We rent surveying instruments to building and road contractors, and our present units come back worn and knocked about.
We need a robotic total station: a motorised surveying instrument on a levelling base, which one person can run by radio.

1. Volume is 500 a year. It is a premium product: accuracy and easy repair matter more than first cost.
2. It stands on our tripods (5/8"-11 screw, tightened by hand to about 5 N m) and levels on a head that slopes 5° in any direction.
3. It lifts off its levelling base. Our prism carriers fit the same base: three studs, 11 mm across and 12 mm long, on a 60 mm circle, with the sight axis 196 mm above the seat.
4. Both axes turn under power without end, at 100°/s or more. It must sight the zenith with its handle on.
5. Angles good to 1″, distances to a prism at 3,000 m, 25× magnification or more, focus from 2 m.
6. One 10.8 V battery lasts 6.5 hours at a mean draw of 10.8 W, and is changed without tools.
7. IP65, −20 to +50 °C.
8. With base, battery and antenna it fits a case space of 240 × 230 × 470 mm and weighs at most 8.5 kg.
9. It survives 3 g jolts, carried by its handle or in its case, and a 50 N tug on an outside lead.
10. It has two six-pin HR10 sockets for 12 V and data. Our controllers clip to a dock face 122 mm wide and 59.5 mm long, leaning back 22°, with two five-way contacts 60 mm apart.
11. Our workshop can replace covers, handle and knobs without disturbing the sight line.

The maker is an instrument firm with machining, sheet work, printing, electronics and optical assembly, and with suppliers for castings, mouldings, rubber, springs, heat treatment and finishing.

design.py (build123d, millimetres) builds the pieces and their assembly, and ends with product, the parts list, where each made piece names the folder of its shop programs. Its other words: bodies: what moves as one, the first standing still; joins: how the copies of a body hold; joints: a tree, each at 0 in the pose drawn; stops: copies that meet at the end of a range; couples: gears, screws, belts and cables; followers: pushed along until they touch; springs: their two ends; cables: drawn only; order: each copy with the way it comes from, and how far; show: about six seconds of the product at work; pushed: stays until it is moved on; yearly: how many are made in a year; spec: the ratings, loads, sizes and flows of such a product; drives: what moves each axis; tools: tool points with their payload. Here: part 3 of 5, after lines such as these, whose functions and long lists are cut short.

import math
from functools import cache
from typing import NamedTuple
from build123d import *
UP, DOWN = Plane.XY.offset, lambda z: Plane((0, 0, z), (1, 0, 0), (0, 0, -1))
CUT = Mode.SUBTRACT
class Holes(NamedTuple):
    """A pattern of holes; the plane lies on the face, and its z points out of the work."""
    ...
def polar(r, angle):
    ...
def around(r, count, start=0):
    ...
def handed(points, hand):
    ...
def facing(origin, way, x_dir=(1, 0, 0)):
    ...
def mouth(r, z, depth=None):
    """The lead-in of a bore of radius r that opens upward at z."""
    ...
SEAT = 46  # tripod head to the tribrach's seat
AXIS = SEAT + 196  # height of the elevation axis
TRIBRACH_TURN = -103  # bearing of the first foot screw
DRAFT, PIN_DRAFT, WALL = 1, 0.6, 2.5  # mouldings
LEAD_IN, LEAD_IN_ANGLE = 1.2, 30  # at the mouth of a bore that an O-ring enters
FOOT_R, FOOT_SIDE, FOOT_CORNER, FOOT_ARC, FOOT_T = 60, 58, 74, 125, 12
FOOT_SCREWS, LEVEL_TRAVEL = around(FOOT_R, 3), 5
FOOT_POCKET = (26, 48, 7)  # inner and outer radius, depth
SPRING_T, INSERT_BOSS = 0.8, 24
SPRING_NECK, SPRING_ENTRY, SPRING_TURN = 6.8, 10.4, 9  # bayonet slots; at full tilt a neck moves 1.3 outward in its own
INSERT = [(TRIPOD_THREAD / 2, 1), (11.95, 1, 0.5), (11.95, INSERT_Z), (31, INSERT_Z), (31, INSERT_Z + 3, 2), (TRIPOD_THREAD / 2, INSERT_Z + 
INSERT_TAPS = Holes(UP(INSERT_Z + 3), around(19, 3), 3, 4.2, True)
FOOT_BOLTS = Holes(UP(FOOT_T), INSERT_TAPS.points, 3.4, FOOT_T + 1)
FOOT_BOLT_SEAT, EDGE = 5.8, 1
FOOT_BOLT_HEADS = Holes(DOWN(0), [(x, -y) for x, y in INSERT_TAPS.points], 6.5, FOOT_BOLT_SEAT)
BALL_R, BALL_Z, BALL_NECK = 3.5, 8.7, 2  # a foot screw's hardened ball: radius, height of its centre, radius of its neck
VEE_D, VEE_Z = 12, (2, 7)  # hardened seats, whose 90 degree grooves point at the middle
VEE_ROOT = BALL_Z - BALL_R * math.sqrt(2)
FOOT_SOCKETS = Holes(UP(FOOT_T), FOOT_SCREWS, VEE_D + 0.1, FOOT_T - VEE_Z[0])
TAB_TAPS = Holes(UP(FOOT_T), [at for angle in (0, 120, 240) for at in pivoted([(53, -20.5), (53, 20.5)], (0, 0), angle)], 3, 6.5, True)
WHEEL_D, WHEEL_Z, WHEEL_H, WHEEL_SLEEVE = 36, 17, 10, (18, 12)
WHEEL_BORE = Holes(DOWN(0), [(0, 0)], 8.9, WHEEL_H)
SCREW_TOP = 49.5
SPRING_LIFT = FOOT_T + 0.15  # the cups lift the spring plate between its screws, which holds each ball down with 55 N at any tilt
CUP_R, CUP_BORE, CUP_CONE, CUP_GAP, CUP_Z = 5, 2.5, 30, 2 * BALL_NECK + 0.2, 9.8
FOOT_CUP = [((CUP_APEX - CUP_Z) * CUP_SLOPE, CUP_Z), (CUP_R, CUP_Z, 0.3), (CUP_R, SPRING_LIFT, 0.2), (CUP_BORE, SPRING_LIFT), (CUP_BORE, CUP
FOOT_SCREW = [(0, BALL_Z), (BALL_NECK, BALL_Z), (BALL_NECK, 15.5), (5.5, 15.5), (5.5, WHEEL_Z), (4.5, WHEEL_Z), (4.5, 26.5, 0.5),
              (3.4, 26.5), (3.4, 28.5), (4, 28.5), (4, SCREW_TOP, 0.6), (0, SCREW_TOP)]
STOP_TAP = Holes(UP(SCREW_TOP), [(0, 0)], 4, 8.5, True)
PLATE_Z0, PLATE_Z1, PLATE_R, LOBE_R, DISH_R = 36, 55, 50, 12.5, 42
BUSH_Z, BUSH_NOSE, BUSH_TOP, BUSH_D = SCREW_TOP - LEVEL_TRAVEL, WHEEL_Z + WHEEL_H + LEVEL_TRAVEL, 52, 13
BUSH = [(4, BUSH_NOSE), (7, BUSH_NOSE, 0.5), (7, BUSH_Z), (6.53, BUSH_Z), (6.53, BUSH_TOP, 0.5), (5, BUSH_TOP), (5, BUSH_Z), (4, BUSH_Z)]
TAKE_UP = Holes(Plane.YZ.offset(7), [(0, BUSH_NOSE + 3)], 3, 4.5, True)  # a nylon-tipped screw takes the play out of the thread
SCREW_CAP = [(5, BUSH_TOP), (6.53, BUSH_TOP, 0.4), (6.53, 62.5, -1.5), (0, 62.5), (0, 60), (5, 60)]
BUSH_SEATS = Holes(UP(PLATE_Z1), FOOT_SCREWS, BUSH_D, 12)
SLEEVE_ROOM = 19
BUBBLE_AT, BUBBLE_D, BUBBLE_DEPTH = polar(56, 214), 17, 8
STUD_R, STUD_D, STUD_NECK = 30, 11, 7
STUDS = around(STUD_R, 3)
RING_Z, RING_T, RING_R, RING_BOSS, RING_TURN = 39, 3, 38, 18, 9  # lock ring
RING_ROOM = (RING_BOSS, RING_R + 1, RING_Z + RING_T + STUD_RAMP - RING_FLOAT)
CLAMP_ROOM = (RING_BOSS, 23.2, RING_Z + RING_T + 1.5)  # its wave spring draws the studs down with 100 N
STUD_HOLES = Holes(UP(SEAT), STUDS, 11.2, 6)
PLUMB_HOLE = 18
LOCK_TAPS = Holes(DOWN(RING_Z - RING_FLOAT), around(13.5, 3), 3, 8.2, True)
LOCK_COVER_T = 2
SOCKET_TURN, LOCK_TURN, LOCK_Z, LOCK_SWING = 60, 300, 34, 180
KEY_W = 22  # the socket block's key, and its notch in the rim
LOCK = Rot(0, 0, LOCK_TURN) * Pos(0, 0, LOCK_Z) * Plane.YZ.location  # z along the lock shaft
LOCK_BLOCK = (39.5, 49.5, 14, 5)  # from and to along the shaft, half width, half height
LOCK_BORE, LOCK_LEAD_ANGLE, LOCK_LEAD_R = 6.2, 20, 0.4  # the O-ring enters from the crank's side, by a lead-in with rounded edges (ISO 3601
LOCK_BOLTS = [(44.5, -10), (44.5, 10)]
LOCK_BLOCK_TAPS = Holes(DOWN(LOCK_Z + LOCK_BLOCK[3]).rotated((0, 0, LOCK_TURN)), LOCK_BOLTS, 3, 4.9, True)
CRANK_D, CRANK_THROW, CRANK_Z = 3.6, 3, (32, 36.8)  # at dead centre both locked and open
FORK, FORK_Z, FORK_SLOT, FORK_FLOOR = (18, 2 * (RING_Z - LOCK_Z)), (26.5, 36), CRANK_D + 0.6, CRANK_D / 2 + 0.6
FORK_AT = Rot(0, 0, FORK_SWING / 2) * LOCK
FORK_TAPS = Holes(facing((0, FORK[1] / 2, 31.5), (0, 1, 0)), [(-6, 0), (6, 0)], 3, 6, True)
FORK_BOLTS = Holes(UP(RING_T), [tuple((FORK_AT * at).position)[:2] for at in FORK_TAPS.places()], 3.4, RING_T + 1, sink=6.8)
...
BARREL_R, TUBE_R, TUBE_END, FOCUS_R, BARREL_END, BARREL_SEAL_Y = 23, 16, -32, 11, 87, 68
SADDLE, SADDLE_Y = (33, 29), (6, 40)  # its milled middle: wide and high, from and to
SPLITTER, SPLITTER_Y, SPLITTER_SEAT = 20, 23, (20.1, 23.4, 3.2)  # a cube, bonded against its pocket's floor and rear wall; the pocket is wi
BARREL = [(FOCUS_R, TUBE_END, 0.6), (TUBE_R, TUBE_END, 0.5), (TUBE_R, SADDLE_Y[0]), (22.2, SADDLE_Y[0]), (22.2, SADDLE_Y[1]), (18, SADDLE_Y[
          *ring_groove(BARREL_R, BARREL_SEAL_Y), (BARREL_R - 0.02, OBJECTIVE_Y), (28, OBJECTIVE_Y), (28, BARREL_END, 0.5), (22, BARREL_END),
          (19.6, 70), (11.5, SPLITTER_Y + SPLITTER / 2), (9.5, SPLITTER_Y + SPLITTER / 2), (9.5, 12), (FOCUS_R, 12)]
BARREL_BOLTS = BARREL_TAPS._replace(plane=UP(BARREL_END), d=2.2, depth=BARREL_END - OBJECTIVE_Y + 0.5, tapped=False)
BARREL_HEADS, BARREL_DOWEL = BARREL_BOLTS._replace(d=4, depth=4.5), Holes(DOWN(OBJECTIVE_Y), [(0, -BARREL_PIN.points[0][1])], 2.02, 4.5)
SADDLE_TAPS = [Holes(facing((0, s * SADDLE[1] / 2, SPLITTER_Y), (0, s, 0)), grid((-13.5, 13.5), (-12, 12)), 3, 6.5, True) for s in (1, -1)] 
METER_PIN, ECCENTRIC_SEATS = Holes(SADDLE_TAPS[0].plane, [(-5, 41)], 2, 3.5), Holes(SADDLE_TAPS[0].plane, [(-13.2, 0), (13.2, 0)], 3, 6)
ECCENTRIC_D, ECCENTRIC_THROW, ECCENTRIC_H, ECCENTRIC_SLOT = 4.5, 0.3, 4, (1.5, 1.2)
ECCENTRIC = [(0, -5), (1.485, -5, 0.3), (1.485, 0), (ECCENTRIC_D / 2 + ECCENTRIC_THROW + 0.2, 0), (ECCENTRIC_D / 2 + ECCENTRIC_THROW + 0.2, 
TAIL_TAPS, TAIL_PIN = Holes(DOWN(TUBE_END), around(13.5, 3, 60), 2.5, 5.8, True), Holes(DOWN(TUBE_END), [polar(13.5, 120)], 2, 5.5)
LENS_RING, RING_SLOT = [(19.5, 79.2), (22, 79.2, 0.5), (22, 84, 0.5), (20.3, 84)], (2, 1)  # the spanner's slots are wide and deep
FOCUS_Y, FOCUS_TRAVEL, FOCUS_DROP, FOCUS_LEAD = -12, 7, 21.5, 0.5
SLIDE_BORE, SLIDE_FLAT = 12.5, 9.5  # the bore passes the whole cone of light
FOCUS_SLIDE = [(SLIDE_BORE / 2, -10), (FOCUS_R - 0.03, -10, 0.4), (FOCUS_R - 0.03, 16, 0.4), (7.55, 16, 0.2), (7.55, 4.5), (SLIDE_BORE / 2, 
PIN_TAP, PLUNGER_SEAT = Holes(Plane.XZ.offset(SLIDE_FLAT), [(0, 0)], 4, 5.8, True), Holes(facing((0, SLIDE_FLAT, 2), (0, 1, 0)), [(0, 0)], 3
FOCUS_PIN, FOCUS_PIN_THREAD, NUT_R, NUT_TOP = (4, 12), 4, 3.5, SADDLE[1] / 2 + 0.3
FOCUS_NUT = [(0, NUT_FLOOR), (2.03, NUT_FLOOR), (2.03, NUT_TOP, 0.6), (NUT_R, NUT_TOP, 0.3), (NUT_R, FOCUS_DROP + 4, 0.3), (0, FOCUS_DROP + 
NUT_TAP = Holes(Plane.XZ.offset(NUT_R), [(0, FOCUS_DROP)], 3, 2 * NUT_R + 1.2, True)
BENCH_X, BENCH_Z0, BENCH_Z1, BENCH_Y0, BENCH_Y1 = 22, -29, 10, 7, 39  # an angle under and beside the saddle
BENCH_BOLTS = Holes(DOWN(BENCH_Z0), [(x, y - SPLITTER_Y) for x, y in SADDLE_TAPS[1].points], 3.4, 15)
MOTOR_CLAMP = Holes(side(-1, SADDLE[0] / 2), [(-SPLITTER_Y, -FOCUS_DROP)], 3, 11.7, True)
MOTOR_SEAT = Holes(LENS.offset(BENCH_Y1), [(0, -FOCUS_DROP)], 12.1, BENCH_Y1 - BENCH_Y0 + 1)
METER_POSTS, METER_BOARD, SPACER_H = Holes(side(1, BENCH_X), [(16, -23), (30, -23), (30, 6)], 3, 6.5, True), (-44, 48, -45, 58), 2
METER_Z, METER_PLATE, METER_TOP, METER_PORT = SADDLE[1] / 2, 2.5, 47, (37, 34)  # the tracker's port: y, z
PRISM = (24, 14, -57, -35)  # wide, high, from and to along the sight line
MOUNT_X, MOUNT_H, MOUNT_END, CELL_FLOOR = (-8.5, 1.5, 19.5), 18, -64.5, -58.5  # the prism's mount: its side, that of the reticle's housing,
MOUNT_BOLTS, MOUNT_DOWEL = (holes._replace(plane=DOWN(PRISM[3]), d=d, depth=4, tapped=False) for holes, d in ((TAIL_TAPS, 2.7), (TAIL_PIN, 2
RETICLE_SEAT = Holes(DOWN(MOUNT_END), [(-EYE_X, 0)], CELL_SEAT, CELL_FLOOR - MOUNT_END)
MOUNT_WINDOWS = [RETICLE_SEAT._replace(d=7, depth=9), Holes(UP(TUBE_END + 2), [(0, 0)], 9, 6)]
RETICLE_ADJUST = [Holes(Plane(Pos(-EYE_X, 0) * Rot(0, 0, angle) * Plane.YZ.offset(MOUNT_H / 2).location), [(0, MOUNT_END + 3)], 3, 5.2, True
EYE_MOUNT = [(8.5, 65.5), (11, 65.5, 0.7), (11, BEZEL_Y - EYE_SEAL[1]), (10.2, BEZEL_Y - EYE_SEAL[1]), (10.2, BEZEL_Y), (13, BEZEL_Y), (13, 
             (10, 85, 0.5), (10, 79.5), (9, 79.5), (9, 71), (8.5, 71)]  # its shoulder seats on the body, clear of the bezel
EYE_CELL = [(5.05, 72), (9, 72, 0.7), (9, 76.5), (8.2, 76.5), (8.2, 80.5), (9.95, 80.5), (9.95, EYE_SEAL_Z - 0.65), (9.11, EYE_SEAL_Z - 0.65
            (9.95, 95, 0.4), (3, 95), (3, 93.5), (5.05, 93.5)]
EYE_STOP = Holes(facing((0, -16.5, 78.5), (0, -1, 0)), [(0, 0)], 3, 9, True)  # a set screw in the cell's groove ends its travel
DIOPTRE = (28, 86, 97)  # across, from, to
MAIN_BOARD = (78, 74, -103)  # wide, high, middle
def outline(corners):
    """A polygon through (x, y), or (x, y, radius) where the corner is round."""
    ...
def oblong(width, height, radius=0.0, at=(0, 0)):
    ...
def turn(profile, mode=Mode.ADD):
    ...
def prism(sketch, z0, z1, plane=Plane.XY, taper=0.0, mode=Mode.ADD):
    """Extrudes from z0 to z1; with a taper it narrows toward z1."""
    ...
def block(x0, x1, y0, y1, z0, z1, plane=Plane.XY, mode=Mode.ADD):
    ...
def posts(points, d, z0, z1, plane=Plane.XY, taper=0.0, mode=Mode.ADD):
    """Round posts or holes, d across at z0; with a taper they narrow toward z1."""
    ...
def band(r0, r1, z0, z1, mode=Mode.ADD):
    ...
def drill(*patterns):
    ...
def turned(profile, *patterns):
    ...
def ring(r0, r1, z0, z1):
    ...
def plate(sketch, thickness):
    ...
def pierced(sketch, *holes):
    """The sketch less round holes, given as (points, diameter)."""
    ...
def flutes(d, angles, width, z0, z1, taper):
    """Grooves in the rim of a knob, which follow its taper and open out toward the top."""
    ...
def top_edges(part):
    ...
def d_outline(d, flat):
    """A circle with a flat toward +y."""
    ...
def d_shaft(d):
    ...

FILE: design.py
def make_dioptre_ring():
    d, z0, z1 = DIOPTRE
    with BuildPart() as part:
        turn([(10, z0), (d / 2, z0), (d / 2 - 0.7, z1 - 1.5), (d / 2 - 3, z1), (5.5, z1), (3.5, z1 - 1.2), (3.5, z1 - 2), (10, z1 - 2)])
        flutes(d + 1, range(0, 360, 20), 2.4, z0, z1, 4)
    return part.part


def make_tracker_bezel():
    with BuildPart() as bezel:
        prism(outline([(-26, -12), (-22, -49, 6), (22, -49, 6), (26, -12)]), OBJECTIVE_Y, OBJECTIVE_Y + 5)
        chamfer(top_edges(bezel), 1)
        posts([(0, 0)], 56.6, OBJECTIVE_Y, 80, mode=CUT)
        posts(TRACKER_EYES, 12.2, OBJECTIVE_Y, OBJECTIVE_Y + 2, mode=CUT)
        posts(TRACKER_EYES, 10, OBJECTIVE_Y, 80, mode=CUT)
        posts(TRACKER_SCREWS, 2.3, OBJECTIVE_Y, 80, mode=CUT)
        posts(TRACKER_SCREWS, 4.3, OBJECTIVE_Y + 2.5, 80, mode=CUT)
    return bezel.part


# ================================================================ tribrach
def foot_outline():
    with BuildSketch() as sketch:
        RegularPolygon(FOOT_CORNER, 3, major_radius=False, rotation=60)
        for at in around(FOOT_ARC - FOOT_SIDE, 3):
            with Locations(at):
                Circle(FOOT_ARC, mode=Mode.INTERSECT)
    return sketch.sketch


@cache
def make_foot_plate():
    with BuildPart() as foot:
        prism(foot_outline(), 0, FOOT_T)
        chamfer(top_edges(foot), EDGE)
        band(*FOOT_POCKET[:2], 0, FOOT_POCKET[2], CUT)
        posts([(0, 0)], INSERT_BOSS, 0, FOOT_T, mode=CUT)
        drill(FOOT_BOLTS, FOOT_BOLT_HEADS, FOOT_SOCKETS, TAB_TAPS)
    return foot.part


VEE_SEAT = [(0, VEE_Z[0]), (VEE_D / 2, VEE_Z[0], 0.4), (VEE_D / 2, VEE_Z[1]), (0, VEE_Z[1])]


def make_foot_seat():
    with BuildPart() as seat:
        turn(VEE_SEAT)
        prism(outline([(0, VEE_ROOT), (5, VEE_ROOT + 5), (-5, VEE_ROOT + 5)]), -VEE_D, VEE_D, Plane.YZ, mode=CUT)
    return seat.part


def spring_outline():
    tab = [(50, -25, 2), (64, -20, 2), (FOOT_CORNER - 2, -6, 2), (FOOT_CORNER - 2, 6, 2), (64, 20, 2), (50, 25, 2), (*polar(33, 60), 20)]
    corners = [(*tuple(Vector(x, y).rotate(Axis.Z, angle))[:2], r) for angle in (0, 120, 240) for x, y, r in tab]
    with BuildSketch() as sketch:
        add(pierced(outline(corners), ([(0, 0)], INSERT_BOSS + 0.2), (INSERT_TAPS.points + TAB_TAPS.points, 3.4), (around(FOOT_R, 3, SPRING_TURN), SPRING_ENTRY)))
        for angle in (0, 120, 240):
            SlotArc(Edge.make_circle(FOOT_R, start_angle=angle, end_angle=angle + SPRING_TURN), SPRING_NECK, mode=CUT)
    return sketch.sketch


def make_spring_plate():
    return plate(spring_outline(), SPRING_T)


def make_tripod_insert():
    return turned(INSERT, INSERT_TAPS)


def make_foot_screw():
    with BuildPart() as screw:
        turn(FOOT_SCREW)
        with Locations((0, 0, BALL_Z)):
            Sphere(BALL_R)
        drill(STOP_TAP)
    return screw.part


def make_foot_cup():
    with BuildPart() as cup:
        turn(FOOT_CUP)
        block(-CUP_GAP / 2, CUP_GAP / 2, -CUP_R, 0, CUP_Z, SPRING_LIFT, mode=CUT)
    return cup.part


@cache
def make_foot_wheel(drilled=True):
    with BuildPart() as wheel:
        posts([(0, 0)], WHEEL_D, 0, WHEEL_H, taper=DRAFT)
        chamfer(top_edges(wheel), 1)
        flutes(WHEEL_D, [lobe + rib for lobe in range(0, 360, 60) for rib in (-12, -4, 4, 12)], 1.3, 0, WHEEL_H, DRAFT)
        flutes(WHEEL_D + 5.6, range(30, 360, 60), 9, 0, WHEEL_H, DRAFT)
        posts([(0, 0)], WHEEL_D - 8, 0, WHEEL_H - WALL, taper=DRAFT, mode=CUT)
        posts([(0, 0)], 13.5, WHEEL_H - 1, 0, taper=DRAFT)
        posts([(0, 0)], WHEEL_SLEEVE[0], WHEEL_H, WHEEL_H + WHEEL_SLEEVE[1], taper=DRAFT)
        posts([(0, 0)], 14.8, WHEEL_H + WHEEL_SLEEVE[1], WHEEL_H, taper=DRAFT, mode=CUT)
        posts([(0, 0)], 8.4, 0, WHEEL_H, taper=DRAFT, mode=CUT)
        if drilled:
            drill(WHEEL_BORE)
    return wheel.part


def make_bush():
    return turned(BUSH, TAKE_UP)


def make_screw_cap():
    return turned(SCREW_CAP)


def upper_outline():
    with BuildSketch() as sketch:
        Circle(PLATE_R)
        for at in [*FOOT_SCREWS, BUBBLE_AT]:
            SlotCenterPoint(tuple(0.7 * v for v in at), at, 2 * LOBE_R)
        SlotCenterPoint(tuple((Vector(BUBBLE_AT) + Vector(FOOT_SCREWS[2])) / 2), BUBBLE_AT, 2 * LOBE_R - 4)
        fillet([v for v in sketch.vertices() if abs(Vector(v).length - PLATE_R) < 0.01], 9)
        fillet([v for v in sketch.vertices() if PLATE_R + 12 < Vector(v).length and 216 < math.degrees(math.atan2(v.Y, v.X)) % 360 < 236], 7)
    return sketch.sketch


def lock_pocket():
    return Rot(0, 0, LOCK_TURN) * oblong(30, 2 * LOCK_BLOCK[2] + 0.4, at=(LOCK_BLOCK[0] + 8, 0))


def key_notch():
    return Rot(0, 0, SOCKET_TURN) * oblong(24, KEY_W + 0.4, at=(DISH_R + 4, 0))


@cache
def make_upper_plate():
    with BuildPart() as upper:
        prism(upper_outline(), PLATE_Z0, PLATE_Z1)
        chamfer(top_edges(upper), EDGE)
        posts([(0, 0)], 2 * DISH_R, SEAT, PLATE_Z1, mode=CUT)
        prism(key_notch(), SEAT, PLATE_Z1, mode=CUT)
        posts([BUBBLE_AT], BUBBLE_D, PLATE_Z1 - BUBBLE_DEPTH, PLATE_Z1, mode=CUT)
        posts(FOOT_SCREWS, SLEEVE_ROOM, PLATE_Z0, BUSH_Z, mode=CUT)
        band(*RING_ROOM[:2], PLATE_Z0, RING_ROOM[2], CUT)
        band(*CLAMP_ROOM[:2], PLATE_Z0, CLAMP_ROOM[2], CUT)
        posts([(0, 0)], 2 * RING_BOSS, PLATE_Z0, LOCK_TAPS.plane.origin.Z, mode=CUT)
        prism(lock_pocket(), PLATE_Z0, LOCK_Z + LOCK_BLOCK[3], mode=CUT)
        posts([(0, 0)], PLUMB_HOLE, PLATE_Z0, SEAT, mode=CUT)
        drill(BUSH_SEATS, STUD_HOLES, LOCK_TAPS, LOCK_BLOCK_TAPS)
    return upper.part


def lock_ring_outline():
    with BuildSketch() as sketch:
        Circle(RING_R)
        Circle(RING_BOSS + 0.15, mode=CUT)
        with Locations(*around(STUD_R, 3, RING_TURN)):
            Circle(STUD_D / 2 + 0.5, mode=CUT)
        for angle in (0, 120, 240):
            SlotArc(Edge.make_circle(STUD_R, start_angle=angle, end_angle=angle + RING_TURN), STUD_NECK + 0.4, mode=CUT)
    return sketch.sketch


def make_lock_ring():
    with BuildPart() as part:
        prism(lock_ring_outline(), 0, RING_T)
        drill(FORK_BOLTS)
    return part.part


def fork_slot():
    return oblong(FORK_SLOT, FORK_Z[1] - FORK_Z[0] + 8, 1.6, (0, sum(FORK_Z) / 2))


def make_lock_fork():
    with BuildPart() as fork:
        prism(oblong(*FORK), *FORK_Z)
        prism(fork_slot(), -FORK_FLOOR, FORK[1], Plane.XZ, mode=CUT)
        drill(FORK_TAPS)
    return fork.part

def lock_cover_outline():
    with BuildSketch() as sketch:
        add(pierced(ring_sketch(PLUMB_HOLE / 2, RING_R + 0.5), (STUDS, STUD_D + 1), ([(x, -y) for x, y in LOCK_TAPS.points], 3.4)))
        add(Rot(0, 0, LOCK_TURN) * oblong(20, FORK[0] + 8, 2, (FORK_Z[0] + 8.7, 0)), mode=CUT)
    return sketch.sketch


def ring_sketch(r0, r1):
    with BuildSketch() as sketch:
        Circle(r1)
        Circle(r0, mode=CUT)
    return sketch.sketch


def make_lock_cover():
    return plate(lock_cover_outline(), LOCK_COVER_T)


def make_lock_block():
    z0, z1, w, h = LOCK_BLOCK
    r, flare = LOCK_BORE / 2, LEAD_IN * math.tan(math.radians(LOCK_LEAD_ANGLE))
    with BuildPart() as part:
        prism(outline([(-w, h), (-w, -1), (-6, -1), (-6, -h, 3), (6, -h, 3), (6, -1), (w, -1), (w, h)]), z0, z1)
        for s in (1, -1):  # stops for the knob's tab
            block(s * 4.7, s * (LOCK_TAB[0] + 1.5), LOCK_TAB[1] / 2, h, z1, LOCK_KNOB[2] - 0.4)
        turn([(0, z0 - 1), (h, z0 - 1), (h, z0), (r + flare, z0, -LOCK_LEAD_R), (r, z0 + LEAD_IN, -LOCK_LEAD_R), (r, z1), (0, z1)], CUT)  # bore and lead-in
        posts([(y, z) for z, y in LOCK_BOLTS], 3.4, -h, h, Plane.XZ, mode=CUT)
    return part.part


KNOB_PIN = Holes(Plane.YZ.offset(3), [(0, LOCK_PIN_Z)], 1.98, 7)


def crank_outline():
    with BuildSketch() as sketch, Locations((CRANK_THROW, 0)):
        Circle(CRANK_D / 2)
    return sketch.sketch


def make_lock_shaft():
    with BuildPart() as shaft:
        turn(LOCK_SHAFT)
        posts([(0, 0)], 10, *CRANK_Z, mode=CUT)
        prism(crank_outline(), *CRANK_Z)
        drill(KNOB_PIN)
    return shaft.part


def make_lock_knob():
    w, h, z0, z1 = LOCK_KNOB
    with BuildPart() as knob:
        prism(oblong(w, h, 2.5), z0, z1, taper=4)
        chamfer(top_edges(knob), 1)
        posts([(0, 0)], 9, LOCK_BLOCK[1] + 0.3, z0)
        prism(oblong(*LOCK_TAB, at=(LOCK_TAB[0] / 2, 0)), LOCK_BLOCK[1] + 0.3, z0)
        posts([(0, 0)], 6.1, LOCK_BLOCK[1], 60.2, mode=CUT)
        posts([(0, 0)], 3, z1 - 1.5, z1, mode=CUT)
        posts([(0, LOCK_PIN_Z)], 2.3, -w, w, Plane.YZ, mode=CUT)
    return knob.part


# ================================================================ azimuth axis
def make_base():
    return turned(BASE, SPINDLE_BOLTS, TRACK_BOLTS, TRACK_HEADS, STUD_TAPS, SOCKET_TAPS, SOCKET_WAYS, GROMMET_SEATS)


def make_spindle():
    return turned(SPINDLE, SPINDLE_TAPS, key_seat(AZ_DRIVE))


def make_stud():
    with BuildPart() as stud:
        turn(STUD)
        for s in (1, -1):
            block(s * STUD_FLATS / 2, s * 7, -7, 7, -13, STUD_FLATS_TOP, mode=CUT)
    return stud.part


SOCKET_SEAT = Plane((59, 0, 16), (0, 1, 0), (polar(1, SOCKET_SLOPE)[0], 0, -polar(1, SOCKET_SLOPE)[1]))
SOCKETS = [(-SOCKET_PITCH / 2, 0), (SOCKET_PITCH / 2, 0)]


def socket_recess(play=0.0):
    return oblong(SOCKET_PLATE[0] - 2 - play, SOCKET_PLATE[1] - 2 - play, 1)


def make_socket_block():
    """A closed box, with room behind the sockets for their solder cups and wires."""
    def beside_seat(y, depth):
        at = SOCKET_SEAT.from_local_coords((0, y, -depth))
        return at.X, at.Z

    (wide, high, face), (room_wide, room_high) = SOCKET_PLATE, SOCKET_ROOM
    low, top, ledge = beside_seat(-room_high / 2, face + 2), beside_seat(room_high / 2, face + 4), SKIRT_Z - 0.6
    crest = beside_seat(high / 2, face + 2.7)
    outside = [(30, 10), (50.5, 10), beside_seat(-high / 2, face), beside_seat(high / 2, face), crest, (46, crest[1]), (46, ledge), (30, ledge)]
    room = [(43.5, low[1]), low, *(beside_seat(s * room_high / 2, face) for s in (-1, 1)), top, (48, top[1]), (48, ledge - 2), (43.5, ledge - 2)]
    with BuildPart() as part:
        prism(outline(outside), -wide / 2, wide / 2, Plane.XZ)
        block(30, 47, -KEY_W / 2, KEY_W / 2, 1, 10)
        posts([(0, 0)], 2 * BASE_R, 0, 30, mode=CUT)
        prism(outline(room), -room_wide / 2, room_wide / 2, Plane.XZ, mode=CUT)
        prism(socket_recess(), -face - GASKET_T, 0, SOCKET_SEAT, mode=CUT)
        posts(SOCKET_PLATE_SCREWS, 2.3, 0, -11, SOCKET_SEAT, mode=CUT)
        posts(SOCKET_TAPS.points, 3.4, 35, 50, Plane.YZ, mode=CUT)
        posts(SOCKET_WAYS.points, GROMMET_SEATS.d, 35, BASE_R, Plane.YZ, mode=CUT)
        posts(SOCKET_WAYS.points, SOCKET_LEAD + 1, 35, 45, Plane.YZ, mode=CUT)
    return part.part


def socket_plate_outline():
    with BuildSketch() as sketch:
        add(pierced(oblong(*SOCKET_PLATE[:2], 1.5), (SOCKET_PLATE_SCREWS, 3.2)))
        add([Pos(at) * d_outline(SOCKET_THREAD[0] + 0.1, SOCKET_FLAT + 0.1) for at in SOCKETS], mode=CUT)
    return sketch.sketch


def make_socket_plate():
    return plate(socket_plate_outline(), SOCKET_PLATE[2])


def socket_gasket_outline():
    with BuildSketch() as sketch:
        add(pierced(socket_recess(0.3), (SOCKET_PLATE_SCREWS, 2.9)))
        add(oblong(*SOCKET_ROOM, 2), mode=CUT)
    return sketch.sketch


def make_socket_gasket():
    return plate(socket_gasket_outline(), GASKET_SHEET)


@cache
def make_hub():
    with BuildPart() as hub:
        turn(HUB)
        for r0, r1, top in (HUB_CHAMBER, HUB_GROOVE):
            band(r0, r1, SKIRT_Z, top, CUT)
        turn([(BASE_SEAL[1], SKIRT_Z), *((r, 2 * SKIRT_Z - z) for r, z in mouth(BASE_SEAL[1], SKIRT_Z, LEAD_IN / 2))], CUT)
        drill(HUB_BOLTS, HUB_WAY, BRUSH_TAPS, *HUB_TOP_TAPS)
    return hub.part


HUB_TOP_TAPS = [holes._replace(plane=UP(HUB_Z1)) for holes in (SENSOR_TAPS, BRIDGE_TAPS._replace(depth=7))]


# ================================================================ direct drive
def sensor_outline():
    return pierced(ring_sketch(SENSOR_R0, SENSOR_R1), (SENSOR_TAPS.points, 2.7), (BRIDGE_TAPS.points, 2.2))


def make_sensor_board():
    return plate(sensor_outline(), BOARD_T)


def film_outline():
    return pierced(ring_sketch(SENSOR_R0, 37), (SENSOR_TAPS.points, 2.9), (BRIDGE_TAPS.points, 2.4), ([LEAD_AT], 7))


def make_film():
    return plate(film_outline(), FILM_T)


def make_magnet_holder():
    with BuildPart() as holder:
        turn(HOLDER)
        band(*HOLDER_GAP[:2], 0, HOLDER_GAP[2], CUT)
        drill(HOLDER_BOLTS)
    return holder.part


def make_magnets():
    with BuildPart() as magnets:
        band(*MAGNETS)
        with PolarLocations(MAGNETS[0], POLES):
            Box(4, 1.5, 60, mode=CUT)
    return magnets.part


def make_disc_hub():
    with BuildPart() as hub:
        turn(DISC_HUB)
        band(*DISC_RELIEF[:2], NECK_TOP - 1, DISC_RELIEF[2], CUT)
        block(0, KEYWAY[1], -KEYWAY[0] / 2, KEYWAY[0] / 2, 0, WEB_TOP, mode=CUT)
        drill(HOLDER_TAPS)
    return hub.part


def make_ring_nut():
    with BuildPart() as nut:
        turn(RING_NUT)
        for s in (1, -1):
            block(s * NUT_FLATS / 2, s * 15, -10, 10, NUT_RIM, NUT_H, mode=CUT)
    return nut.part


def make_bridge():
    with BuildPart() as bridge:
        band(DISC_R + 0.6, RETURN_R[0] - 0.6, 0, BRIDGE_H)
        block(20, 40, -9, 9, 0, BRIDGE_H, mode=Mode.INTERSECT)
        block(23, 32, -3.5, 3.5, 6.2, BRIDGE_H)
        block(28, 36, -3, 3, 0, 6.2, mode=CUT)
        block(24.2, 33, -2.05, 2.05, 6, 8.8, mode=CUT)
        posts(BRIDGE_FEET, 2.3, 0, BRIDGE_H, mode=CUT)
    return bridge.part


# ================================================================ elevation axis
def make_drive_stub():
    return turned(DRIVE_STUB, STUB_BOLTS, key_seat(EL_DRIVE))


def lead_slot():
    width, end = LEAD_SLOT
    with BuildSketch(Plane.XZ) as sketch:
        SlotCenterPoint((0, IDLE_END), (0, end), width)
    return sketch.sketch


def make_idle_stub():
    with BuildPart() as stub:
        turn(IDLE_STUB)
        extrude(lead_slot(), 11, mode=CUT)
        drill(STUB_BOLTS)
    return stub.part


def make_drive_seat():
    return turned(DRIVE_SEAT, SEAT_HOLES, *DRIVE_SEAT_TAPS)


def make_slotted_ring(profile):
    """A threaded ring, with two slots for its spanner."""
    (width, depth), top = RING_SLOT, profile[-1][1]
    with BuildPart() as part:
        turn(profile)
        block(-BARREL_R, BARREL_R, -width / 2, width / 2, top - depth, top, mode=CUT)
    return part.part


def make_bearing_ring():
    return make_slotted_ring(BEARING_RING)


def make_bearing_spacer():
    return turned(BEARING_SPACER)


def make_idle_seat():
    return turned(IDLE_SEAT, SEAT_HOLES, SLIP_TAPS)


# ================================================================ telescope, inside
def slot_outline():
    """The focus pin's slot, whose ends stop its travel."""
    with BuildSketch(Plane.XZ) as sketch:
        SlotCenterPoint((0, FOCUS_Y), (0, FOCUS_Y + FOCUS_TRAVEL - 0.05), FOCUS_PIN[0] + 0.1)
    return sketch.sketch


def splitter_seat():
    """Its rear corners are let into the sides, so that the cube reaches the rear wall."""
    wide, long, radius = SPLITTER_SEAT
    with BuildSketch(facing((0, 0, SPLITTER_Y - SPLITTER / 2), (0, 1, 0))) as sketch:
        add(oblong(wide, long - 1, radius, (0, -(long + 1) / 2)))
        with Locations((0, -radius)):
            SlotCenterToCenter(wide, 2 * radius)
    return sketch.sketch


@cache
def make_barrel():
    with BuildPart() as barrel:
        turn(BARREL)
        prism(oblong(50, 50) - oblong(*SADDLE), TUBE_END, SADDLE_Y[1], mode=CUT)
        extrude(slot_outline(), TUBE_R, mode=CUT)
        extrude(Pos(0, -SPLITTER / 2) * splitter_seat(), SADDLE[1], mode=CUT)
        drill(BARREL_BOLTS, BARREL_HEADS, BARREL_DOWEL, *SADDLE_TAPS, METER_PIN, ECCENTRIC_SEATS, TAIL_TAPS, TAIL_PIN)
    return barrel.part


def make_lens_ring():
    return make_slotted_ring(LENS_RING)


def make_eccentric():
    width, depth = ECCENTRIC_SLOT
    with BuildPart() as eccentric:
        turn(ECCENTRIC)
        posts([(0, 0)], 2 * ECCENTRIC_D, 0, ECCENTRIC_H, mode=CUT)
        posts([(ECCENTRIC_THROW, 0)], ECCENTRIC_D, 0, ECCENTRIC_H)
        block(-ECCENTRIC_D, ECCENTRIC_D, -width / 2, width / 2, ECCENTRIC_H - depth, ECCENTRIC_H, mode=CUT)
    return eccentric.part


def make_focus_slide():
    with BuildPart() as slide:
        turn(FOCUS_SLIDE)
        block(-FOCUS_R, FOCUS_R, -SLIDE_FLAT, SLIDE_FLAT, -20, 20, mode=Mode.INTERSECT)
        drill(PIN_TAP, PLUNGER_SEAT)
    return slide.part


def make_focus_nut():
    return turned(FOCUS_NUT, NUT_TAP)


def bench_outline():
    return oblong(BENCH_X + SADDLE[0] / 2, BENCH_Y1 - BENCH_Y0, at=((BENCH_X - SADDLE[0] / 2) / 2, (BENCH_Y0 + BENCH_Y1) / 2))


def make_bench():
    with BuildPart() as bench:
        prism(bench_outline(), BENCH_Z0, BENCH_Z1)
        block(-SADDLE[0], SADDLE[0] / 2, BENCH_Y0, BENCH_Y1, -SADDLE[1] / 2, BENCH_Z1, mode=CUT)
        drill(MOTOR_SEAT, BENCH_BOLTS, MOTOR_CLAMP, METER_POSTS)
    return bench.part


def mount_outline(left):
    return oblong(MOUNT_X[2] - left, MOUNT_H, at=((MOUNT_X[2] + left) / 2, 0))


def mount_flange():
    with BuildSketch() as sketch:
        Circle(TUBE_R + 0.5)
        add(oblong(*SADDLE), mode=Mode.INTERSECT)
        add(mount_outline(MOUNT_X[0]))
        fillet(sketch.vertices().filter_by(lambda v: abs(abs(v.Y) - MOUNT_H / 2) < 0.01 and v.X < MOUNT_X[2] - 1), 5.5)
    return sketch.sketch


def prism_outline(play=0.0):
    """The erecting prism, seen from above."""
    w, _, z0, z1 = PRISM
    return facing((-EYE_X / 2, 0, (z0 + z1 - play) / 2), (0, 1, 0)) * oblong(w + play, z1 - z0 + play, 2.6)


def make_prism_mount():
    with BuildPart() as mount:
        prism(mount_flange(), PRISM[3], TUBE_END)
        posts([(0, 0)], 2 * FOCUS_R - 0.04, TUBE_END, TUBE_END + 2)
        prism(mount_outline(MOUNT_X[0]), CELL_FLOOR, PRISM[3])
        prism(mount_outline(MOUNT_X[1]), MOUNT_END, CELL_FLOOR)
        extrude(Pos(0, -PRISM[1] / 2) * prism_outline(0.1), MOUNT_H, mode=CUT)
        drill(MOUNT_BOLTS, MOUNT_DOWEL, RETICLE_SEAT, *MOUNT_WINDOWS, *RETICLE_ADJUST)
    return mount.part


def make_weight():
    with BuildPart() as weight:
        prism(oblong(*WEIGHT[:2]), -WEIGHT[2], 0)
        drill(WEIGHT_TAPS)
    return weight.part


def make_eyepiece_mount():
    return turned(EYE_MOUNT, EYE_STOP)


def make_eyepiece_cell():
    return turned(EYE_CELL)


# ================================================================ boards
def board_outline(name):
    """Each board's edge and screw holes."""
    def oblong_board(w, h, y, x=0):
        return oblong(w, h, 2.5, (x, y))

    x0, x1, y0, y1 = METER_BOARD
    tilt_w, tilt_y0, tilt_y1 = TILT_BOARD
    edge, holes, d = {
        "main": (oblong_board(*MAIN_BOARD), BOARD_POSTS, 3.2), "servo": (oblong_board(*MAIN_BOARD), BOARD_POSTS, 3.2),
        "knob": (outline(KNOB_BOARD), KNOB_POSTS, 2.4), "dock": (oblong_board(*DOCK_BOARD), DOCK_POSTS, 2.4),
        "display": (oblong_board(*DISPLAY_BOARD, DISPLAY_X), DISPLAY_POSTS, 2.4), "tilt": (oblong_board(tilt_w, tilt_y1 - tilt_y0, (tilt_y0 + tilt_y1) / 2), TILT_BLOCK_TAPS.points, 2.7),
        "meter": (oblong(x1 - x0, y1 - y0, 2.5, (-(x0 + x1) / 2, (y0 + y1) / 2)), handed(METER_POSTS.points, -1), 3.2)}[name]
    return pierced(edge, (holes, d))


def make_board(name):
    return plate(board_outline(name), BOARD_T)


# ================================================================ bought parts
STANDARD = {
    "Foot bolt": "ISO4762 M3x10", "Stop screw": "ISO7380 M4x8", "Lock cover screw": "ISO7380 M3x8", "Lock block screw": "ISO4762 M3x10",
    "Spindle screw": "ISO10642 M3x10", "Socket screw": "ISO7380 M3x12", "Hub screw": "ISO10642 M4x12", "Sensor screw": "ISO7045 M2.5x6",
    "Bridge screw": "ISO4762 M2x16", "Holder screw": "ISO4762 M3x6", "Stub screw": "ISO10642 M3x8", "Seat screw": "ISO10642 M3x8",
    "Slip ring screw": "ISO4762 M2.5x10", "Board screw": "ISO7045 M3x6", "Cover screw": "ISO7380 M3x30", "Handle bolt": "ISO4762 M5x12",
    "Grip screw": "ISO10642 M4x20", "Shell screw": "ISO4762 M3x20", "Sleeve screw": "ISO7380 M3x6", "Dock screw": "ISO7380 M3x8",
    "Panel screw": "ISO7380 M3x10", "Cap screw": "ISO4762 M2.5x20", "Meter screw": "ISO4762 M3x8", "Meter board screw": "ISO7045 M3x8",
    "Weight screw": "ISO10642 M4x12", "Tracker screw": "ISO7045 M2x6", "Small tapping screw": "TAPPING 2.2x6.5", "Hinge screw": "TAPPING 2.9x9.5",
    "Barrel screw": "ISO4762 M2x16", "Bench screw": "ISO4762 M3x20", "Mount screw": "ISO4762 M2.5x8", "Tilt screw": "ISO7045 M2.5x6", "Tab screw": "ISO7380 M3x6",
    "Motor set screw": "ISO4026 M3x10", "Reticle screw": "ISO4026 M3x4", "Plummet screw": "ISO4026 M3x4", "Optics dowel": "ISO2338 2x8",
    "Key pin": "ISO2338 2x5", "Hinge pin": "ISO2338 3x12", "Handle dowel": "ISO2338 3x10", "Fork screw": "ISO10642 M3x8", "Knob pin": "ISO2338 2x20",
    "Eyepiece stop": "ISO4026 M3x6", "Lock O-ring": "ORING 4x1.2", "Objective O-ring": "ORING 39x1.5", "Eyepiece O-ring": "ORING 18.2x1",
    "Mount O-ring": "ORING 20.1x1.5", "Plummet O-ring": "ORING 10.5x1", "Plummet stop": "ISO4026 M1.6x3",
    "Hub O-ring": "ORING 114x1.5", "Barrel O-ring": "ORING 43.4x1.5", "Seat O-ring": "ORING 41.4x1.5", "Antenna O-ring": "ORING 7x1", "Encoder O-ring": "ORING 9x1",
    "Spindle O-ring": "ORING 27.4x1.5", "Tube O-ring": "ORING 8.2x1", "Tilt block screw": "ISO4762 M3x20", "Socket plate screw": "TAPPING 2.9x9.5",
}
HEADS = {  # diameter, height, socket
    "ISO4762": {2: (3.8, 2, 1.5), 2.5: (4.5, 2.5, 2), 3: (5.5, 3, 2.5), 5: (8.5, 5, 4)}, "ISO7380": {3: (5.7, 1.65, 2), 4: (7.6, 2.2, 2.5)},
    "ISO10642": {3: (6.72, 1.86, 2), 4: (8.96, 2.48, 2.5)}, "ISO7045": {2: (4, 1.6, 1.5), 2.5: (5, 2.1, 2), 3: (5.6, 2.4, 2)},
    "TAPPING": {2.2: (4.2, 1.8, 1.5), 2.9: (5.5, 2.4, 2)}, "ISO4026": {1.6: (1.6, 0, 0.7), 3: (3, 0, 1.5)},
}


@cache
def standard(name):
    kind, size = STANDARD[name].split()
    d, length = map(float, size.lstrip("M").split("x"))
    with BuildPart() as part:
        if kind == "ORING":
            Torus((d + length) / 2, length / 2)
        elif kind == "ISO2338":
            turn([(0, 0), (d / 2, 0, d / 10), (d / 2, length, d / 10), (0, length)])
        else:
            head, height, socket = HEADS[kind][d]
            top = 0 if kind in ("ISO10642", "ISO4026") else height
            crown = {"ISO10642": [(d / 2, -height), (head / 2, 0)], "ISO4026": [(d / 2, 0)], "ISO4762": [(d / 2, 0), (head / 2, 0), (head / 2, top, 0.2)]}
            dome = [(d / 2, 0), (head / 2, 0), (head / 2, 0.3 * top), (0.4 * head, 0.7 * top), (0.27 * head, top)]
            turn([(0, -length), (d / 2, -length, 0.12 * d), *crown.get(kind, dome), (0, top)])
            with BuildSketch(UP(top)):
                RegularPolygon(socket / 2, 6, major_radius=False)
            extrude(amount=-0.35 * d, mode=CUT)
    return part.part


def make_bearing(bore, outside, width, land, shield):
    """Inner and outer ring; the balls and shields count with the outer one."""
    r, rim = land / 2 + 0.05, outside / 2
    return ring(bore / 2, land / 2, 0, width), turned([(r, 0.3), (shield, 0.3), (shield, 0), (rim, 0), (rim, width), (shield, width), (shield, width - 0.3), (r, width - 0.3)])


def make_wave_spring():
    return ring(14.2, 15.8, -0.1, SPRING_H + 0.1)


def make_slip_stator():
    with BuildPart() as stator:
        band(15.3, 23.5, 0, SLIP_H)
        posts(SLIP_TAPS.points, 2.7, 0, SLIP_H, mode=CUT)
    return stator.part


def make_slip_track():
    r0, r1, parting = PANCAKE
    return turned([(r0, BASE_FLOOR), (r1, BASE_FLOOR, 0.3), (r1, parting - PANCAKE_GAP), (r0, parting - PANCAKE_GAP)], TRACK_TAPS)


def make_slip_brushes():
    r0, r1, parting = PANCAKE
    return turned([(r0, parting + PANCAKE_GAP), (r1, parting + PANCAKE_GAP), (r1, HUB_Z0), (r0, HUB_Z0, 0.3)], BRUSH_HEADS, BRUSH_HEADS._replace(d=2.7, depth=8))


def make_lip_seal(r0, r1, width):
    """As moulded: the shaft spreads its lip."""
    return turned([(r0 - 0.2, 0.4), (r0 + 0.6, 0.4), (r1 - 1.4, 2), (r1 - 1, 2), (r1 - 1, 0), (r1 + 0.1, 0), (r1 + 0.1, width), (r0 + 1, width), (r0 - 0.2, 1)])


def make_take_up_screw():
    with BuildPart() as screw:
        turn([(0, -3), (0.9, -3), (0.9, -2.5), (1.5, -2.3), (1.5, 0), (0, 0)])
        with BuildSketch():
            RegularPolygon(0.75, 6, major_radius=False)
        extrude(amount=-1.2, mode=CUT)
    return screw.part


def make_focus_pin():
    d, length = FOCUS_PIN
    with BuildPart() as pin:
        turn([(0, 0), (d / 2, 0, 0.4), (d / 2, length, 0.4), (0, length)])
        block(-d, d, -0.3, 0.3, length - 1.2, length, mode=CUT)
    return pin.part


def make_plunger():
    """Its ball stands pressed in by 0.3."""
    return turned([(0, -4), (2, -4, 0.3), (2, 0), (2.3, 0), (2.3, 1), (1.1, 1), (0.6, 1.37), (0, FOCUS_R - SLIDE_FLAT)])


def make_oil_cell():
    r = CELL_THREAD[0] / 2
    return turned([(0, -CELL_SPIGOT), (r, -CELL_SPIGOT, 0.5), (r, 0), (15.5, 0), (15.5, 4.5, 0.5), (0, 4.5)])


def make_bubble():
    return turned([(0, 0), (BUBBLE_D / 2 - 0.05, 0), (BUBBLE_D / 2 - 0.05, BUBBLE_DEPTH + 1, 0.5), (6, BUBBLE_DEPTH + 1), (6, BUBBLE_DEPTH + 0.4), (0, BUBBLE_DEPTH + 0.8)])


def make_socket():
    """Flange, threaded body with its flat, and the room that the solder cups take."""
    with BuildPart() as socket:
        turn([(0, 0), (5.5, 0), (5.5, 2), (4.2, 2), (4.2, 6), (3.2, 6), (3.2, 1), (0, 1)])
        prism(d_outline(SOCKET_THREAD[0], SOCKET_FLAT), -5.5, 0)
        posts([(0, 0)], 4.5, -5.5, -9.5)
    return socket.part


def make_dust_cap():
    with BuildPart() as cap:
        turn([(4.1, 2.2), (5.6, 2.2), (5.6, 6.5), (6.6, 6.5), (6.6, 8.3, 0.5), (0, 8.3), (0, 6), (4.1, 6)])
        prism(oblong(5, 6, 2, (0, -6.5)), 6.7, 8.1)
    return cap.part


def make_encoder():
    """Body with its M9 x 0.75 bush, and its 6 mm flatted shaft; z from the knob board."""
    inside, tip = KNOB_Z - WALL - KNOB_BOARD_Z, KNOB_Z + SHAFT_TIP - KNOB_BOARD_Z - 0.1
    with BuildPart() as body:
        prism(oblong(14, 14, 1), 0, inside - PANEL_SEAL)
        posts([(0, 0)], 9, inside - PANEL_SEAL, inside + 4.9)
        posts([(0, 0)], 6.08, 3, tip, mode=CUT)
    with BuildPart() as shaft:
        posts([(0, 0)], 6, 3, inside + 5.2)
        prism(d_shaft(6), inside + 5.2, tip)
    return body.part, shaft.part

def make_knob_spring():
    """A split sleeve, as it sits when the shaft has spread it; its barbs bite into the knob."""
    with BuildPart() as spring:
        prism(d_shaft(6.6), 3, SHAFT_TIP - 0.2)
        prism(d_shaft(6), 3, SHAFT_TIP, mode=CUT)
        block(-4, 0, -0.5, 0.5, 3, SHAFT_TIP, mode=CUT)
    return spring.part


def make_panel_nut(flats, d):
    with BuildPart() as nut:
        with BuildSketch():
            RegularPolygon(flats / 2, 6, major_radius=False)
            Circle(d / 2, mode=CUT)
        extrude(amount=2)
    return nut.part


def make_antenna():
    with BuildPart() as antenna:
        turn([(JACK_THREAD[0] / 2, 0), (4.3, 0), (4.3, 5), (6.6, 5, 0.6), (6.6, 17, 0.6), (6, 17), (6, 28), (5.7, 28.3), (6, 28.6), (6, 36), (6.4, 36), (6.4, 64), (6, 64.5), (6.3, 65),
              (6.15, 68), (5.8, 68.4), (6.1, 68.8), (3.6, 119, -3), (0, 119), (0, 6), (JACK_THREAD[0] / 2, 6)])
        with PolarLocations(6.6, 30), Locations((0, 0, 11)):  # the knurl of its sleeve
            Box(0.6, 0.6, 9, rotation=(0, 0, 45), mode=CUT)
        for s in (1, -1):  # the knuckle, and its pin
            block(-7, 7, s * 2.2, s * 2.9, 28.6, 44, mode=CUT)
            posts([(0, 39.5)], 3, s * 5.9, s * 7, Plane.XZ, mode=CUT)
    return antenna.part


def make_antenna_jack():
    (flats, height), (tail, end, tip) = JACK_FLANGE, JACK_ENDS
    with BuildPart() as jack:
        add(make_panel_nut(flats, JACK_THREAD[0]))
        band(*JACK_GROOVE[:2], 0, JACK_GROOVE[2], CUT)
        posts([(0, 0)], JACK_THREAD[0], 0, tip)
        prism(d_outline(JACK_THREAD[0], JACK_FLAT), end, 0)
        posts([(0, 0)], 4, tail, end)
    return jack.part


def brick(width, height, z0, z1, at=(0, 0), radius=0.0):
    with BuildPart() as part:
        prism(oblong(width, height, radius, at), z0, z1)
    return part.part


def make_battery():
    w, h, t = BATTERY
    with BuildPart() as battery:
        prism(oblong(w, h, 3, (0, BATTERY_Y - 0.1 + h / 2)), BATTERY_Z - t, BATTERY_Z)
        fillet(top_edges(battery), 1.5)
        block(BATTERY_KEY[0], w, BATTERY_Y - 1, BATTERY_Y + h + 1, BATTERY_Z - BATTERY_KEY[1], BATTERY_Z, mode=CUT)
    return battery.part


def make_battery_contacts():
    with BuildPart() as contacts:
        prism(oblong(24, 12, at=CONTACT_AT), BAY_FLOOR - WALL - 2, BAY_FLOOR - WALL)
        prism(oblong(20.1, 8.1, at=CONTACT_AT), BAY_FLOOR - WALL, BAY_FLOOR + 0.5)
        for k in range(-2, 3):
            prism(oblong(1.6, 5, at=(3.6 * k, CONTACT_AT[1])), BAY_FLOOR, BATTERY_Z - BATTERY[2])
    return contacts.part


def make_radio():
    (x1, y0), (x0, y1) = RADIO_POSTS
    with BuildPart() as radio:
        prism(pierced(oblong(x1 - x0 + 10, y1 - y0 + 10, 2, ((x0 + x1) / 2, (y0 + y1) / 2)), (RADIO_POSTS, 3.2)), 0, BOARD_T)
        block(x0 + 4, x1 - 4, y0 - 3, y1 + 3, BOARD_T, 7)
    return radio.part


def make_dock_contacts():
    x, y = DOCK_CONTACTS[1]
    with BuildPart() as contacts:
        prism(oblong(22, 8, 2, (0, y)), DOCK_BOARD_Z, 30)
        block(-20, 20, -70, 0, -0.2, 20, SLOPE, CUT)
    return contacts.part


def make_usb():
    """The socket in the dock's side, and its cap."""
    x, mouth = -DOCK_W / 2, (USB_Y, 3.6)
    with BuildPart() as socket:
        block(x + 0.2, x + 13, USB_Y - USB[0] / 2, USB_Y + USB[0] / 2, 0, USB[1])
        prism(oblong(7.8, 4, at=mouth), x, x + 9, Plane.YZ, mode=CUT)  # mini-USB B
    with BuildPart() as cap:
        prism(oblong(8, 4.2, at=mouth), x - 1, x + 4, Plane.YZ)
        prism(oblong(26, 7.6, 3, (USB_Y - 3, 4)), x - 4, x, Plane.YZ)
    return socket.part, cap.part


def make_focus_motor():
    """Case with its encoder, and M3 lead screw; z along the sight line."""
    return turned([(1.55, BENCH_Y0), (6, BENCH_Y0), (6, BENCH_Y1), (0, BENCH_Y1), (0, BENCH_Y0 + 5), (1.55, BENCH_Y0 + 5)]), turned([(0, -24), (1.5, -24, 0.3), (1.5, BENCH_Y0 + 5), (0, BENCH_Y0 + 5)])


def make_meter():
    """The shielded laser module, and its attenuator: a small motor with a grey wedge disc."""
    (y0, y1), (port_y, port_z), deck = SADDLE_Y, METER_PORT, METER_Z + METER_PLATE
    screws_at, (across, along), (pivot,) = ([(-x, SPLITTER_Y - y) for x, y in holes.points] for holes in (SADDLE_TAPS[0], ECCENTRIC_SEATS, METER_PIN))
    with BuildPart() as meter:
        prism(pierced(oblong(SADDLE[0] + 2, y1 - y0 - 2, 2, (0, SPLITTER_Y)), (screws_at, 3.8)), METER_Z, deck)
        prism(oblong(19, port_y + 5, 2, (0, (port_y - 5) / 2)), deck, METER_TOP)
        prism(oblong(30, 34, 2, (0, -12)), deck, METER_TOP)
        posts([(0, port_z)], 12, port_y - 6, port_y, LENS, mode=CUT)
        for at, d, bearing, top in ((across, ECCENTRIC_D, 90, deck), (along, ECCENTRIC_D, 0, deck), (pivot, METER_PIN.d, 90, deck + 3)):
            with BuildSketch(UP(METER_Z)), Locations(at):
                SlotCenterToCenter(4 * ECCENTRIC_THROW, d + 0.04, rotation=bearing)
            extrude(amount=top - METER_Z, mode=CUT)
    attenuator = turned([(0, 29), (4, 29), (4, 31), (12, 31), (12, 32), (4, 32), (4, 34), (6, 34), (6, 50, 0.5), (0, 50)])
    return meter.part, attenuator


def make_tracker():
    """It looks into the meter's port, and so through the splitter and the objective along the sight line."""
    with BuildPart() as camera:
        prism(oblong(18, 18, 2), 0, 18)
        posts([(0, 0)], 12, 0, -5)
    return camera.part


def make_erecting_prism():
    with BuildPart() as glass:
        extrude(prism_outline(), PRISM[1] / 2, both=True)
    return glass.part


def make_guide_light():
    with BuildPart() as light:
        block(-16, 16, -46, -31, 44, 58)
        posts(TRACKER_EYES, 9.9, 58, OBJECTIVE_Y - 0.5)
    return light.part


def lens(d, z0, z1, bulge):
    with BuildPart() as glass:
        with BuildSketch(Plane.XZ):
            with BuildLine():
                Polyline((0, z1 + bulge), (0, z0), (d / 2, z0), (d / 2, z1), (0.44 * d, z1))
                TangentArc((0, z1 + bulge), (0.44 * d, z1), tangent=(1, 0))
            make_face()
        revolve(axis=Axis.Z)
    return glass.part


def rod(d, z0, z1):
    return turned([(0, z0), (d / 2, z0), (d / 2, z1), (0, z1)])


def make_grommet(hole, lead, length, flange):
    """As moulded: the hole squeezes its wall by an eighth, onto the lead."""
    r = hole / 2 + (hole - lead) / 14
    return turned([(lead / 2, -length), (r, -length, (hole - lead) / 6), (r, 0), (hole / 2 + 0.4 + hole / 8, 0), (hole / 2 + 0.4 + hole / 8, flange), (lead / 2, flange)])


def make_latch_spring():
    return ring(LATCH_SPRING["outer"] / 2 - LATCH_SPRING["wire"], LATCH_SPRING["outer"] / 2, 0, LATCH_SPRING["fitted_length"])


# ================================================================ where the groups stand
FLIP = Rot(180, 0, 0)
TRIBRACH = Rot(0, 0, TRIBRACH_TURN)
BASE_AT, HUB_AT, CROSSING = TRIBRACH * Pos(0, 0, SEAT), Pos(0, 0, SEAT) * Rot(0, 0, HUB_TURN), Pos(0, 0, AXIS)
SIDES = {hand: CROSSING * side(hand, SEAM).location for hand in (1, -1)}
STUBS = {hand: CROSSING * side(hand, 0).location for hand in (1, -1)}
STATORS = [HUB_AT * Pos(0, 0, AZ_DRIVE), STUBS[1] * Pos(0, 0, EL_DRIVE)]
ROTORS = [BASE_AT * Pos(0, 0, AZ_DRIVE), STATORS[1]]
BRIDGES = [drive * Rot(0, 0, angle) * Pos(0, 0, BOARD_T) for drive in STATORS for angle in (0, 180)]
SOCKET_AT = BASE_AT * Rot(0, 0, SOCKET_TURN)
DOOR_AT, DOCK_AT, PANEL_AT = SIDES[-1] * Pos(*BAY_AT), CROSSING * FRONT.offset(GASKET_T).location, CROSSING * REAR.location
PLUMMET, OPTICS, EYEPIECE = PANEL_AT * Pos(*PLUMMET_AT), CROSSING * LENS.location, CROSSING * EYE.location
CAPS = [CROSSING, CROSSING * FLIP]
FEET = [TRIBRACH * Rot(0, 0, angle) * Pos(FOOT_R, 0) for angle in (0, 120, 240)]
RETICLE_CELLS = [PLUMMET * Pos(0, 0, PLUMMET_CELL_Z), EYEPIECE * Pos(0, 0, -CELL_FLOOR)]
SLIDE_AT = OPTICS * Pos(0, 0, FOCUS_Y)
GRIP = CROSSING * Plane.YZ.location * Pos(*GRIP_AT)
ANTENNA = SIDES[-1] * JACK_SEAT.location
BOARDS = {
    "servo": STUBS[1] * Pos(0, 0, POST_X), "main": STUBS[-1] * Pos(0, 0, POST_X), "knob": SIDES[1] * Pos(0, 0, KNOB_BOARD_Z - BOARD_T),
    "dock": DOCK_AT * Pos(0, 0, DOCK_BOARD_Z - BOARD_T), "display": PANEL_AT * Pos(0, 0, DISPLAY_Z - BOARD_T), "tilt": CROSSING * DOWN(TILT_Z).location,
    "meter": STUBS[-1] * Pos(0, 0, -BENCH_X - SPACER_H - BOARD_T),
}


def spots(place, points, z=0.0, turn=Location()):
    return [place * Pos(x, y, z) * turn for x, y in points]


def screws(name, *places):
    return [place * standard(name) for group in places for place in group]


def driven(place, holes, lift=0.0):
    return [place * at for at in holes.places(lift)]


if __name__ == "__main__":
    low_inner, low_outer = make_bearing(25, 47, 12, 32, 20)
    inner, outer = make_bearing(20, 32, BEARING_W, 23.8, 14.1)
    bearings = [ROTORS[0] * Pos(0, 0, BEARING_Z), STUBS[1] * Pos(0, 0, DRIVE_BEARING), STUBS[-1] * Pos(0, 0, IDLE_BEARING)]
    encoder, encoder_shaft = make_encoder()
    usb_socket, usb_cap = make_usb()
    focus_motor, lead_screw = make_focus_motor()
    meter, attenuator = make_meter()
    socket_face = SOCKET_AT * SOCKET_SEAT.location
    sockets = spots(socket_face, SOCKETS)
    knobs = spots(SIDES[1], KNOBS.values())
    assembly = Compound(children=[
        TRIBRACH * make_foot_plate(),  # Foot plate-1
        *[at * make_foot_seat() for at in FEET],  # Foot seat
        TRIBRACH * Pos(0, 0, FOOT_T) * make_spring_plate(),  # Spring plate-1
        *screws("Tab screw", driven(TRIBRACH, TAB_TAPS, SPRING_T)),  # Tab screw
        TRIBRACH * make_tripod_insert(),  # Tripod insert-1
        *screws("Foot bolt", spots(TRIBRACH, FOOT_BOLTS.points, FOOT_BOLT_SEAT, FLIP)),  # Foot bolt
        *[at * make_foot_screw() for at in spots(TRIBRACH, FOOT_SCREWS)],  # Foot screw
        *[at * make_foot_wheel() for at in spots(TRIBRACH, FOOT_SCREWS, WHEEL_Z)],  # Foot wheel
        *[at * make_foot_cup() for at in FEET],  # Foot cup
        *[at * ring(2.15, 4.5, 0, 0.8) for at in spots(TRIBRACH, FOOT_SCREWS, SCREW_TOP)],  # Stop washer
        *screws("Stop screw", spots(TRIBRACH, FOOT_SCREWS, SCREW_TOP + 0.8)),  # Stop screw
        TRIBRACH * make_upper_plate(),  # Upper plate-1
        *[at * make_bush() for at in FEET],  # Bush
        *[at * make_take_up_screw() for at in [*(driven(foot, TAKE_UP)[0] for foot in FEET), *driven(PLUMMET, DRAW_TAKE_UP, DRAW_SPIGOT + 3 - PLUMMET_R)]],  # Take-up screw
        *[at * make_screw_cap() for at in spots(TRIBRACH, FOOT_SCREWS)],  # Screw cap
        TRIBRACH * Pos(*BUBBLE_AT, PLATE_Z1 - BUBBLE_DEPTH) * make_bubble(),  # Bubble-1
        TRIBRACH * Pos(0, 0, RING_Z) * make_lock_ring(),  # Lock ring-1
        TRIBRACH * FORK_AT * make_lock_fork(),  # Lock fork-1
        *screws("Fork screw", driven(TRIBRACH * Pos(0, 0, RING_Z), FORK_BOLTS)),  # Fork screw
        TRIBRACH * ring(RING_BOSS + 0.1, 22, RING_Z + RING_T - 0.1, CLAMP_ROOM[2] + 0.1),  # Clamp spring-1
        TRIBRACH * Pos(0, 0, LOCK_TAPS.plane.origin.Z - LOCK_COVER_T) * make_lock_cover(),  # Lock cover-1
        *screws("Lock cover screw", driven(TRIBRACH, LOCK_TAPS, LOCK_COVER_T)),  # Lock cover screw
        TRIBRACH * LOCK * make_lock_block(),  # Lock block-1
        *screws("Lock block screw", driven(TRIBRACH, LOCK_BLOCK_TAPS, LOCK_BLOCK[3] + 1)),  # Lock block screw
        TRIBRACH * LOCK * make_lock_shaft(),  # Lock shaft-1
        TRIBRACH * LOCK * Pos(0, 0, 43.8) * standard("Lock O-ring"),  # Lock O-ring-1
        TRIBRACH * LOCK * make_lock_knob(),  # Lock knob-1
        driven(TRIBRACH * LOCK, KNOB_PIN, -13)[0] * standard("Knob pin"),  # Knob pin-1
        BASE_AT * make_base(),  # Base-1
        BASE_AT * make_spindle(),  # Spindle-1
        BASE_AT * Pos(0, 0, SPINDLE_SEAL_Z) * standard("Spindle O-ring"),  # Spindle O-ring-1
        *screws("Spindle screw", driven(BASE_AT, SPINDLE_BOLTS)),  # Spindle screw
        *[at * make_stud() for at in spots(BASE_AT, STUDS)],  # Stud
        SOCKET_AT * make_socket_block(),  # Socket block-1
        *screws("Socket screw", driven(BASE_AT, SOCKET_TAPS, 6)),  # Socket screw
        *[at * make_grommet(SOCKET_WAYS.d, SOCKET_LEAD, 2.6, 1.5) for at in driven(BASE_AT, GROMMET_SEATS, -GROMMET_SEATS.depth)],  # Grommet
        socket_face * Pos(0, 0, -SOCKET_PLATE[2]) * make_socket_plate(),  # Socket plate-1
        socket_face * Pos(0, 0, -SOCKET_PLATE[2] - GASKET_SHEET) * make_socket_gasket(),  # Socket gasket-1
        *screws("Socket plate screw", spots(socket_face, SOCKET_PLATE_SCREWS)),  # Socket plate screw
        *[at * make_socket() for at in sockets],  # Socket
        *[at * Pos(0, 0, -SOCKET_PLATE[2] - 2) * make_panel_nut(10, SOCKET_THREAD[0]) for at in sockets],  # Socket nut
        *[at * make_dust_cap() for at in sockets],  # Dust cap
        BASE_AT * make_slip_track(),  # Azimuth slip ring track-1
        HUB_AT * make_slip_brushes(),  # Azimuth slip ring brushes-1
        HUB_AT * Pos(0, 0, HUB_Z0 - BASE_SEAL[2]) * make_lip_seal(*BASE_SEAL),  # Base seal-1
        BASE_AT * Pos(0, 0, LOW_BEARING) * low_inner,  # Main bearing inner-1
        BASE_AT * Pos(0, 0, LOW_BEARING) * low_outer,  # Main bearing outer-1
        HUB_AT * make_hub(),  # Hub flange-1
        HUB_AT * Pos(0, 0, (HUB_SEAL[1] + HUB_Z1) / 2) * standard("Hub O-ring"),  # Hub O-ring-1
        *screws("Hub screw", driven(HUB_AT, HUB_BOLTS)),  # Hub screw
        *[at * inner for at in bearings],  # Bearing inner
        *[at * outer for at in bearings],  # Bearing outer
        *[at * Pos(0, 0, -SPRING_H) * make_wave_spring() for at in bearings[::2]],  # Wave spring
        *[at * Pos(0, 0, -FILM_T) * make_film() for at in STATORS],  # Insulator
        *[at * make_sensor_board() for at in STATORS],  # Sensor board
        *[at * ring(*WINDING[:2], BOARD_T, WINDING[2]) for at in STATORS],  # Winding
        *screws("Sensor screw", *[driven(at, SENSOR_TAPS, FILM_T + BOARD_T) for at in STATORS]),  # Sensor screw
        *[at * make_bridge() for at in BRIDGES],  # Light bridge
        *[at * brick(8.7, 4, 6.1, 8.8, (28.6, 0)) for at in BRIDGES],  # Bridge prism
        *screws("Bridge screw", *[spots(at, BRIDGE_FEET, BRIDGE_H) for at in BRIDGES]),  # Bridge screw
        *[at * Plane.YZ.offset(6.5).location * Pos(0, KEY_Z) * standard("Key pin") for at in ROTORS],  # Key pin
        *[at * make_disc_hub() for at in ROTORS],  # Disc hub
        *[at * ring(21.55, DISC_R, DISC_Z, DISC_Z + DISC_T) for at in ROTORS],  # Code disc
        *[at * make_magnet_holder() for at in ROTORS],  # Magnet holder
        *[at * make_magnets() for at in ROTORS],  # Magnet ring
        *screws("Holder screw", *[driven(at, HOLDER_BOLTS) for at in ROTORS]),  # Holder screw
        *[at * make_ring_nut() for at in [*(r * Pos(0, 0, WEB_TOP) for r in ROTORS), STUBS[-1] * Pos(0, 0, SLIP_Z + SLIP_H)]],  # Ring nut
        ROTORS[0] * Pos(0, 0, SHAFT_END) * make_oil_cell(),  # Oil cell-1
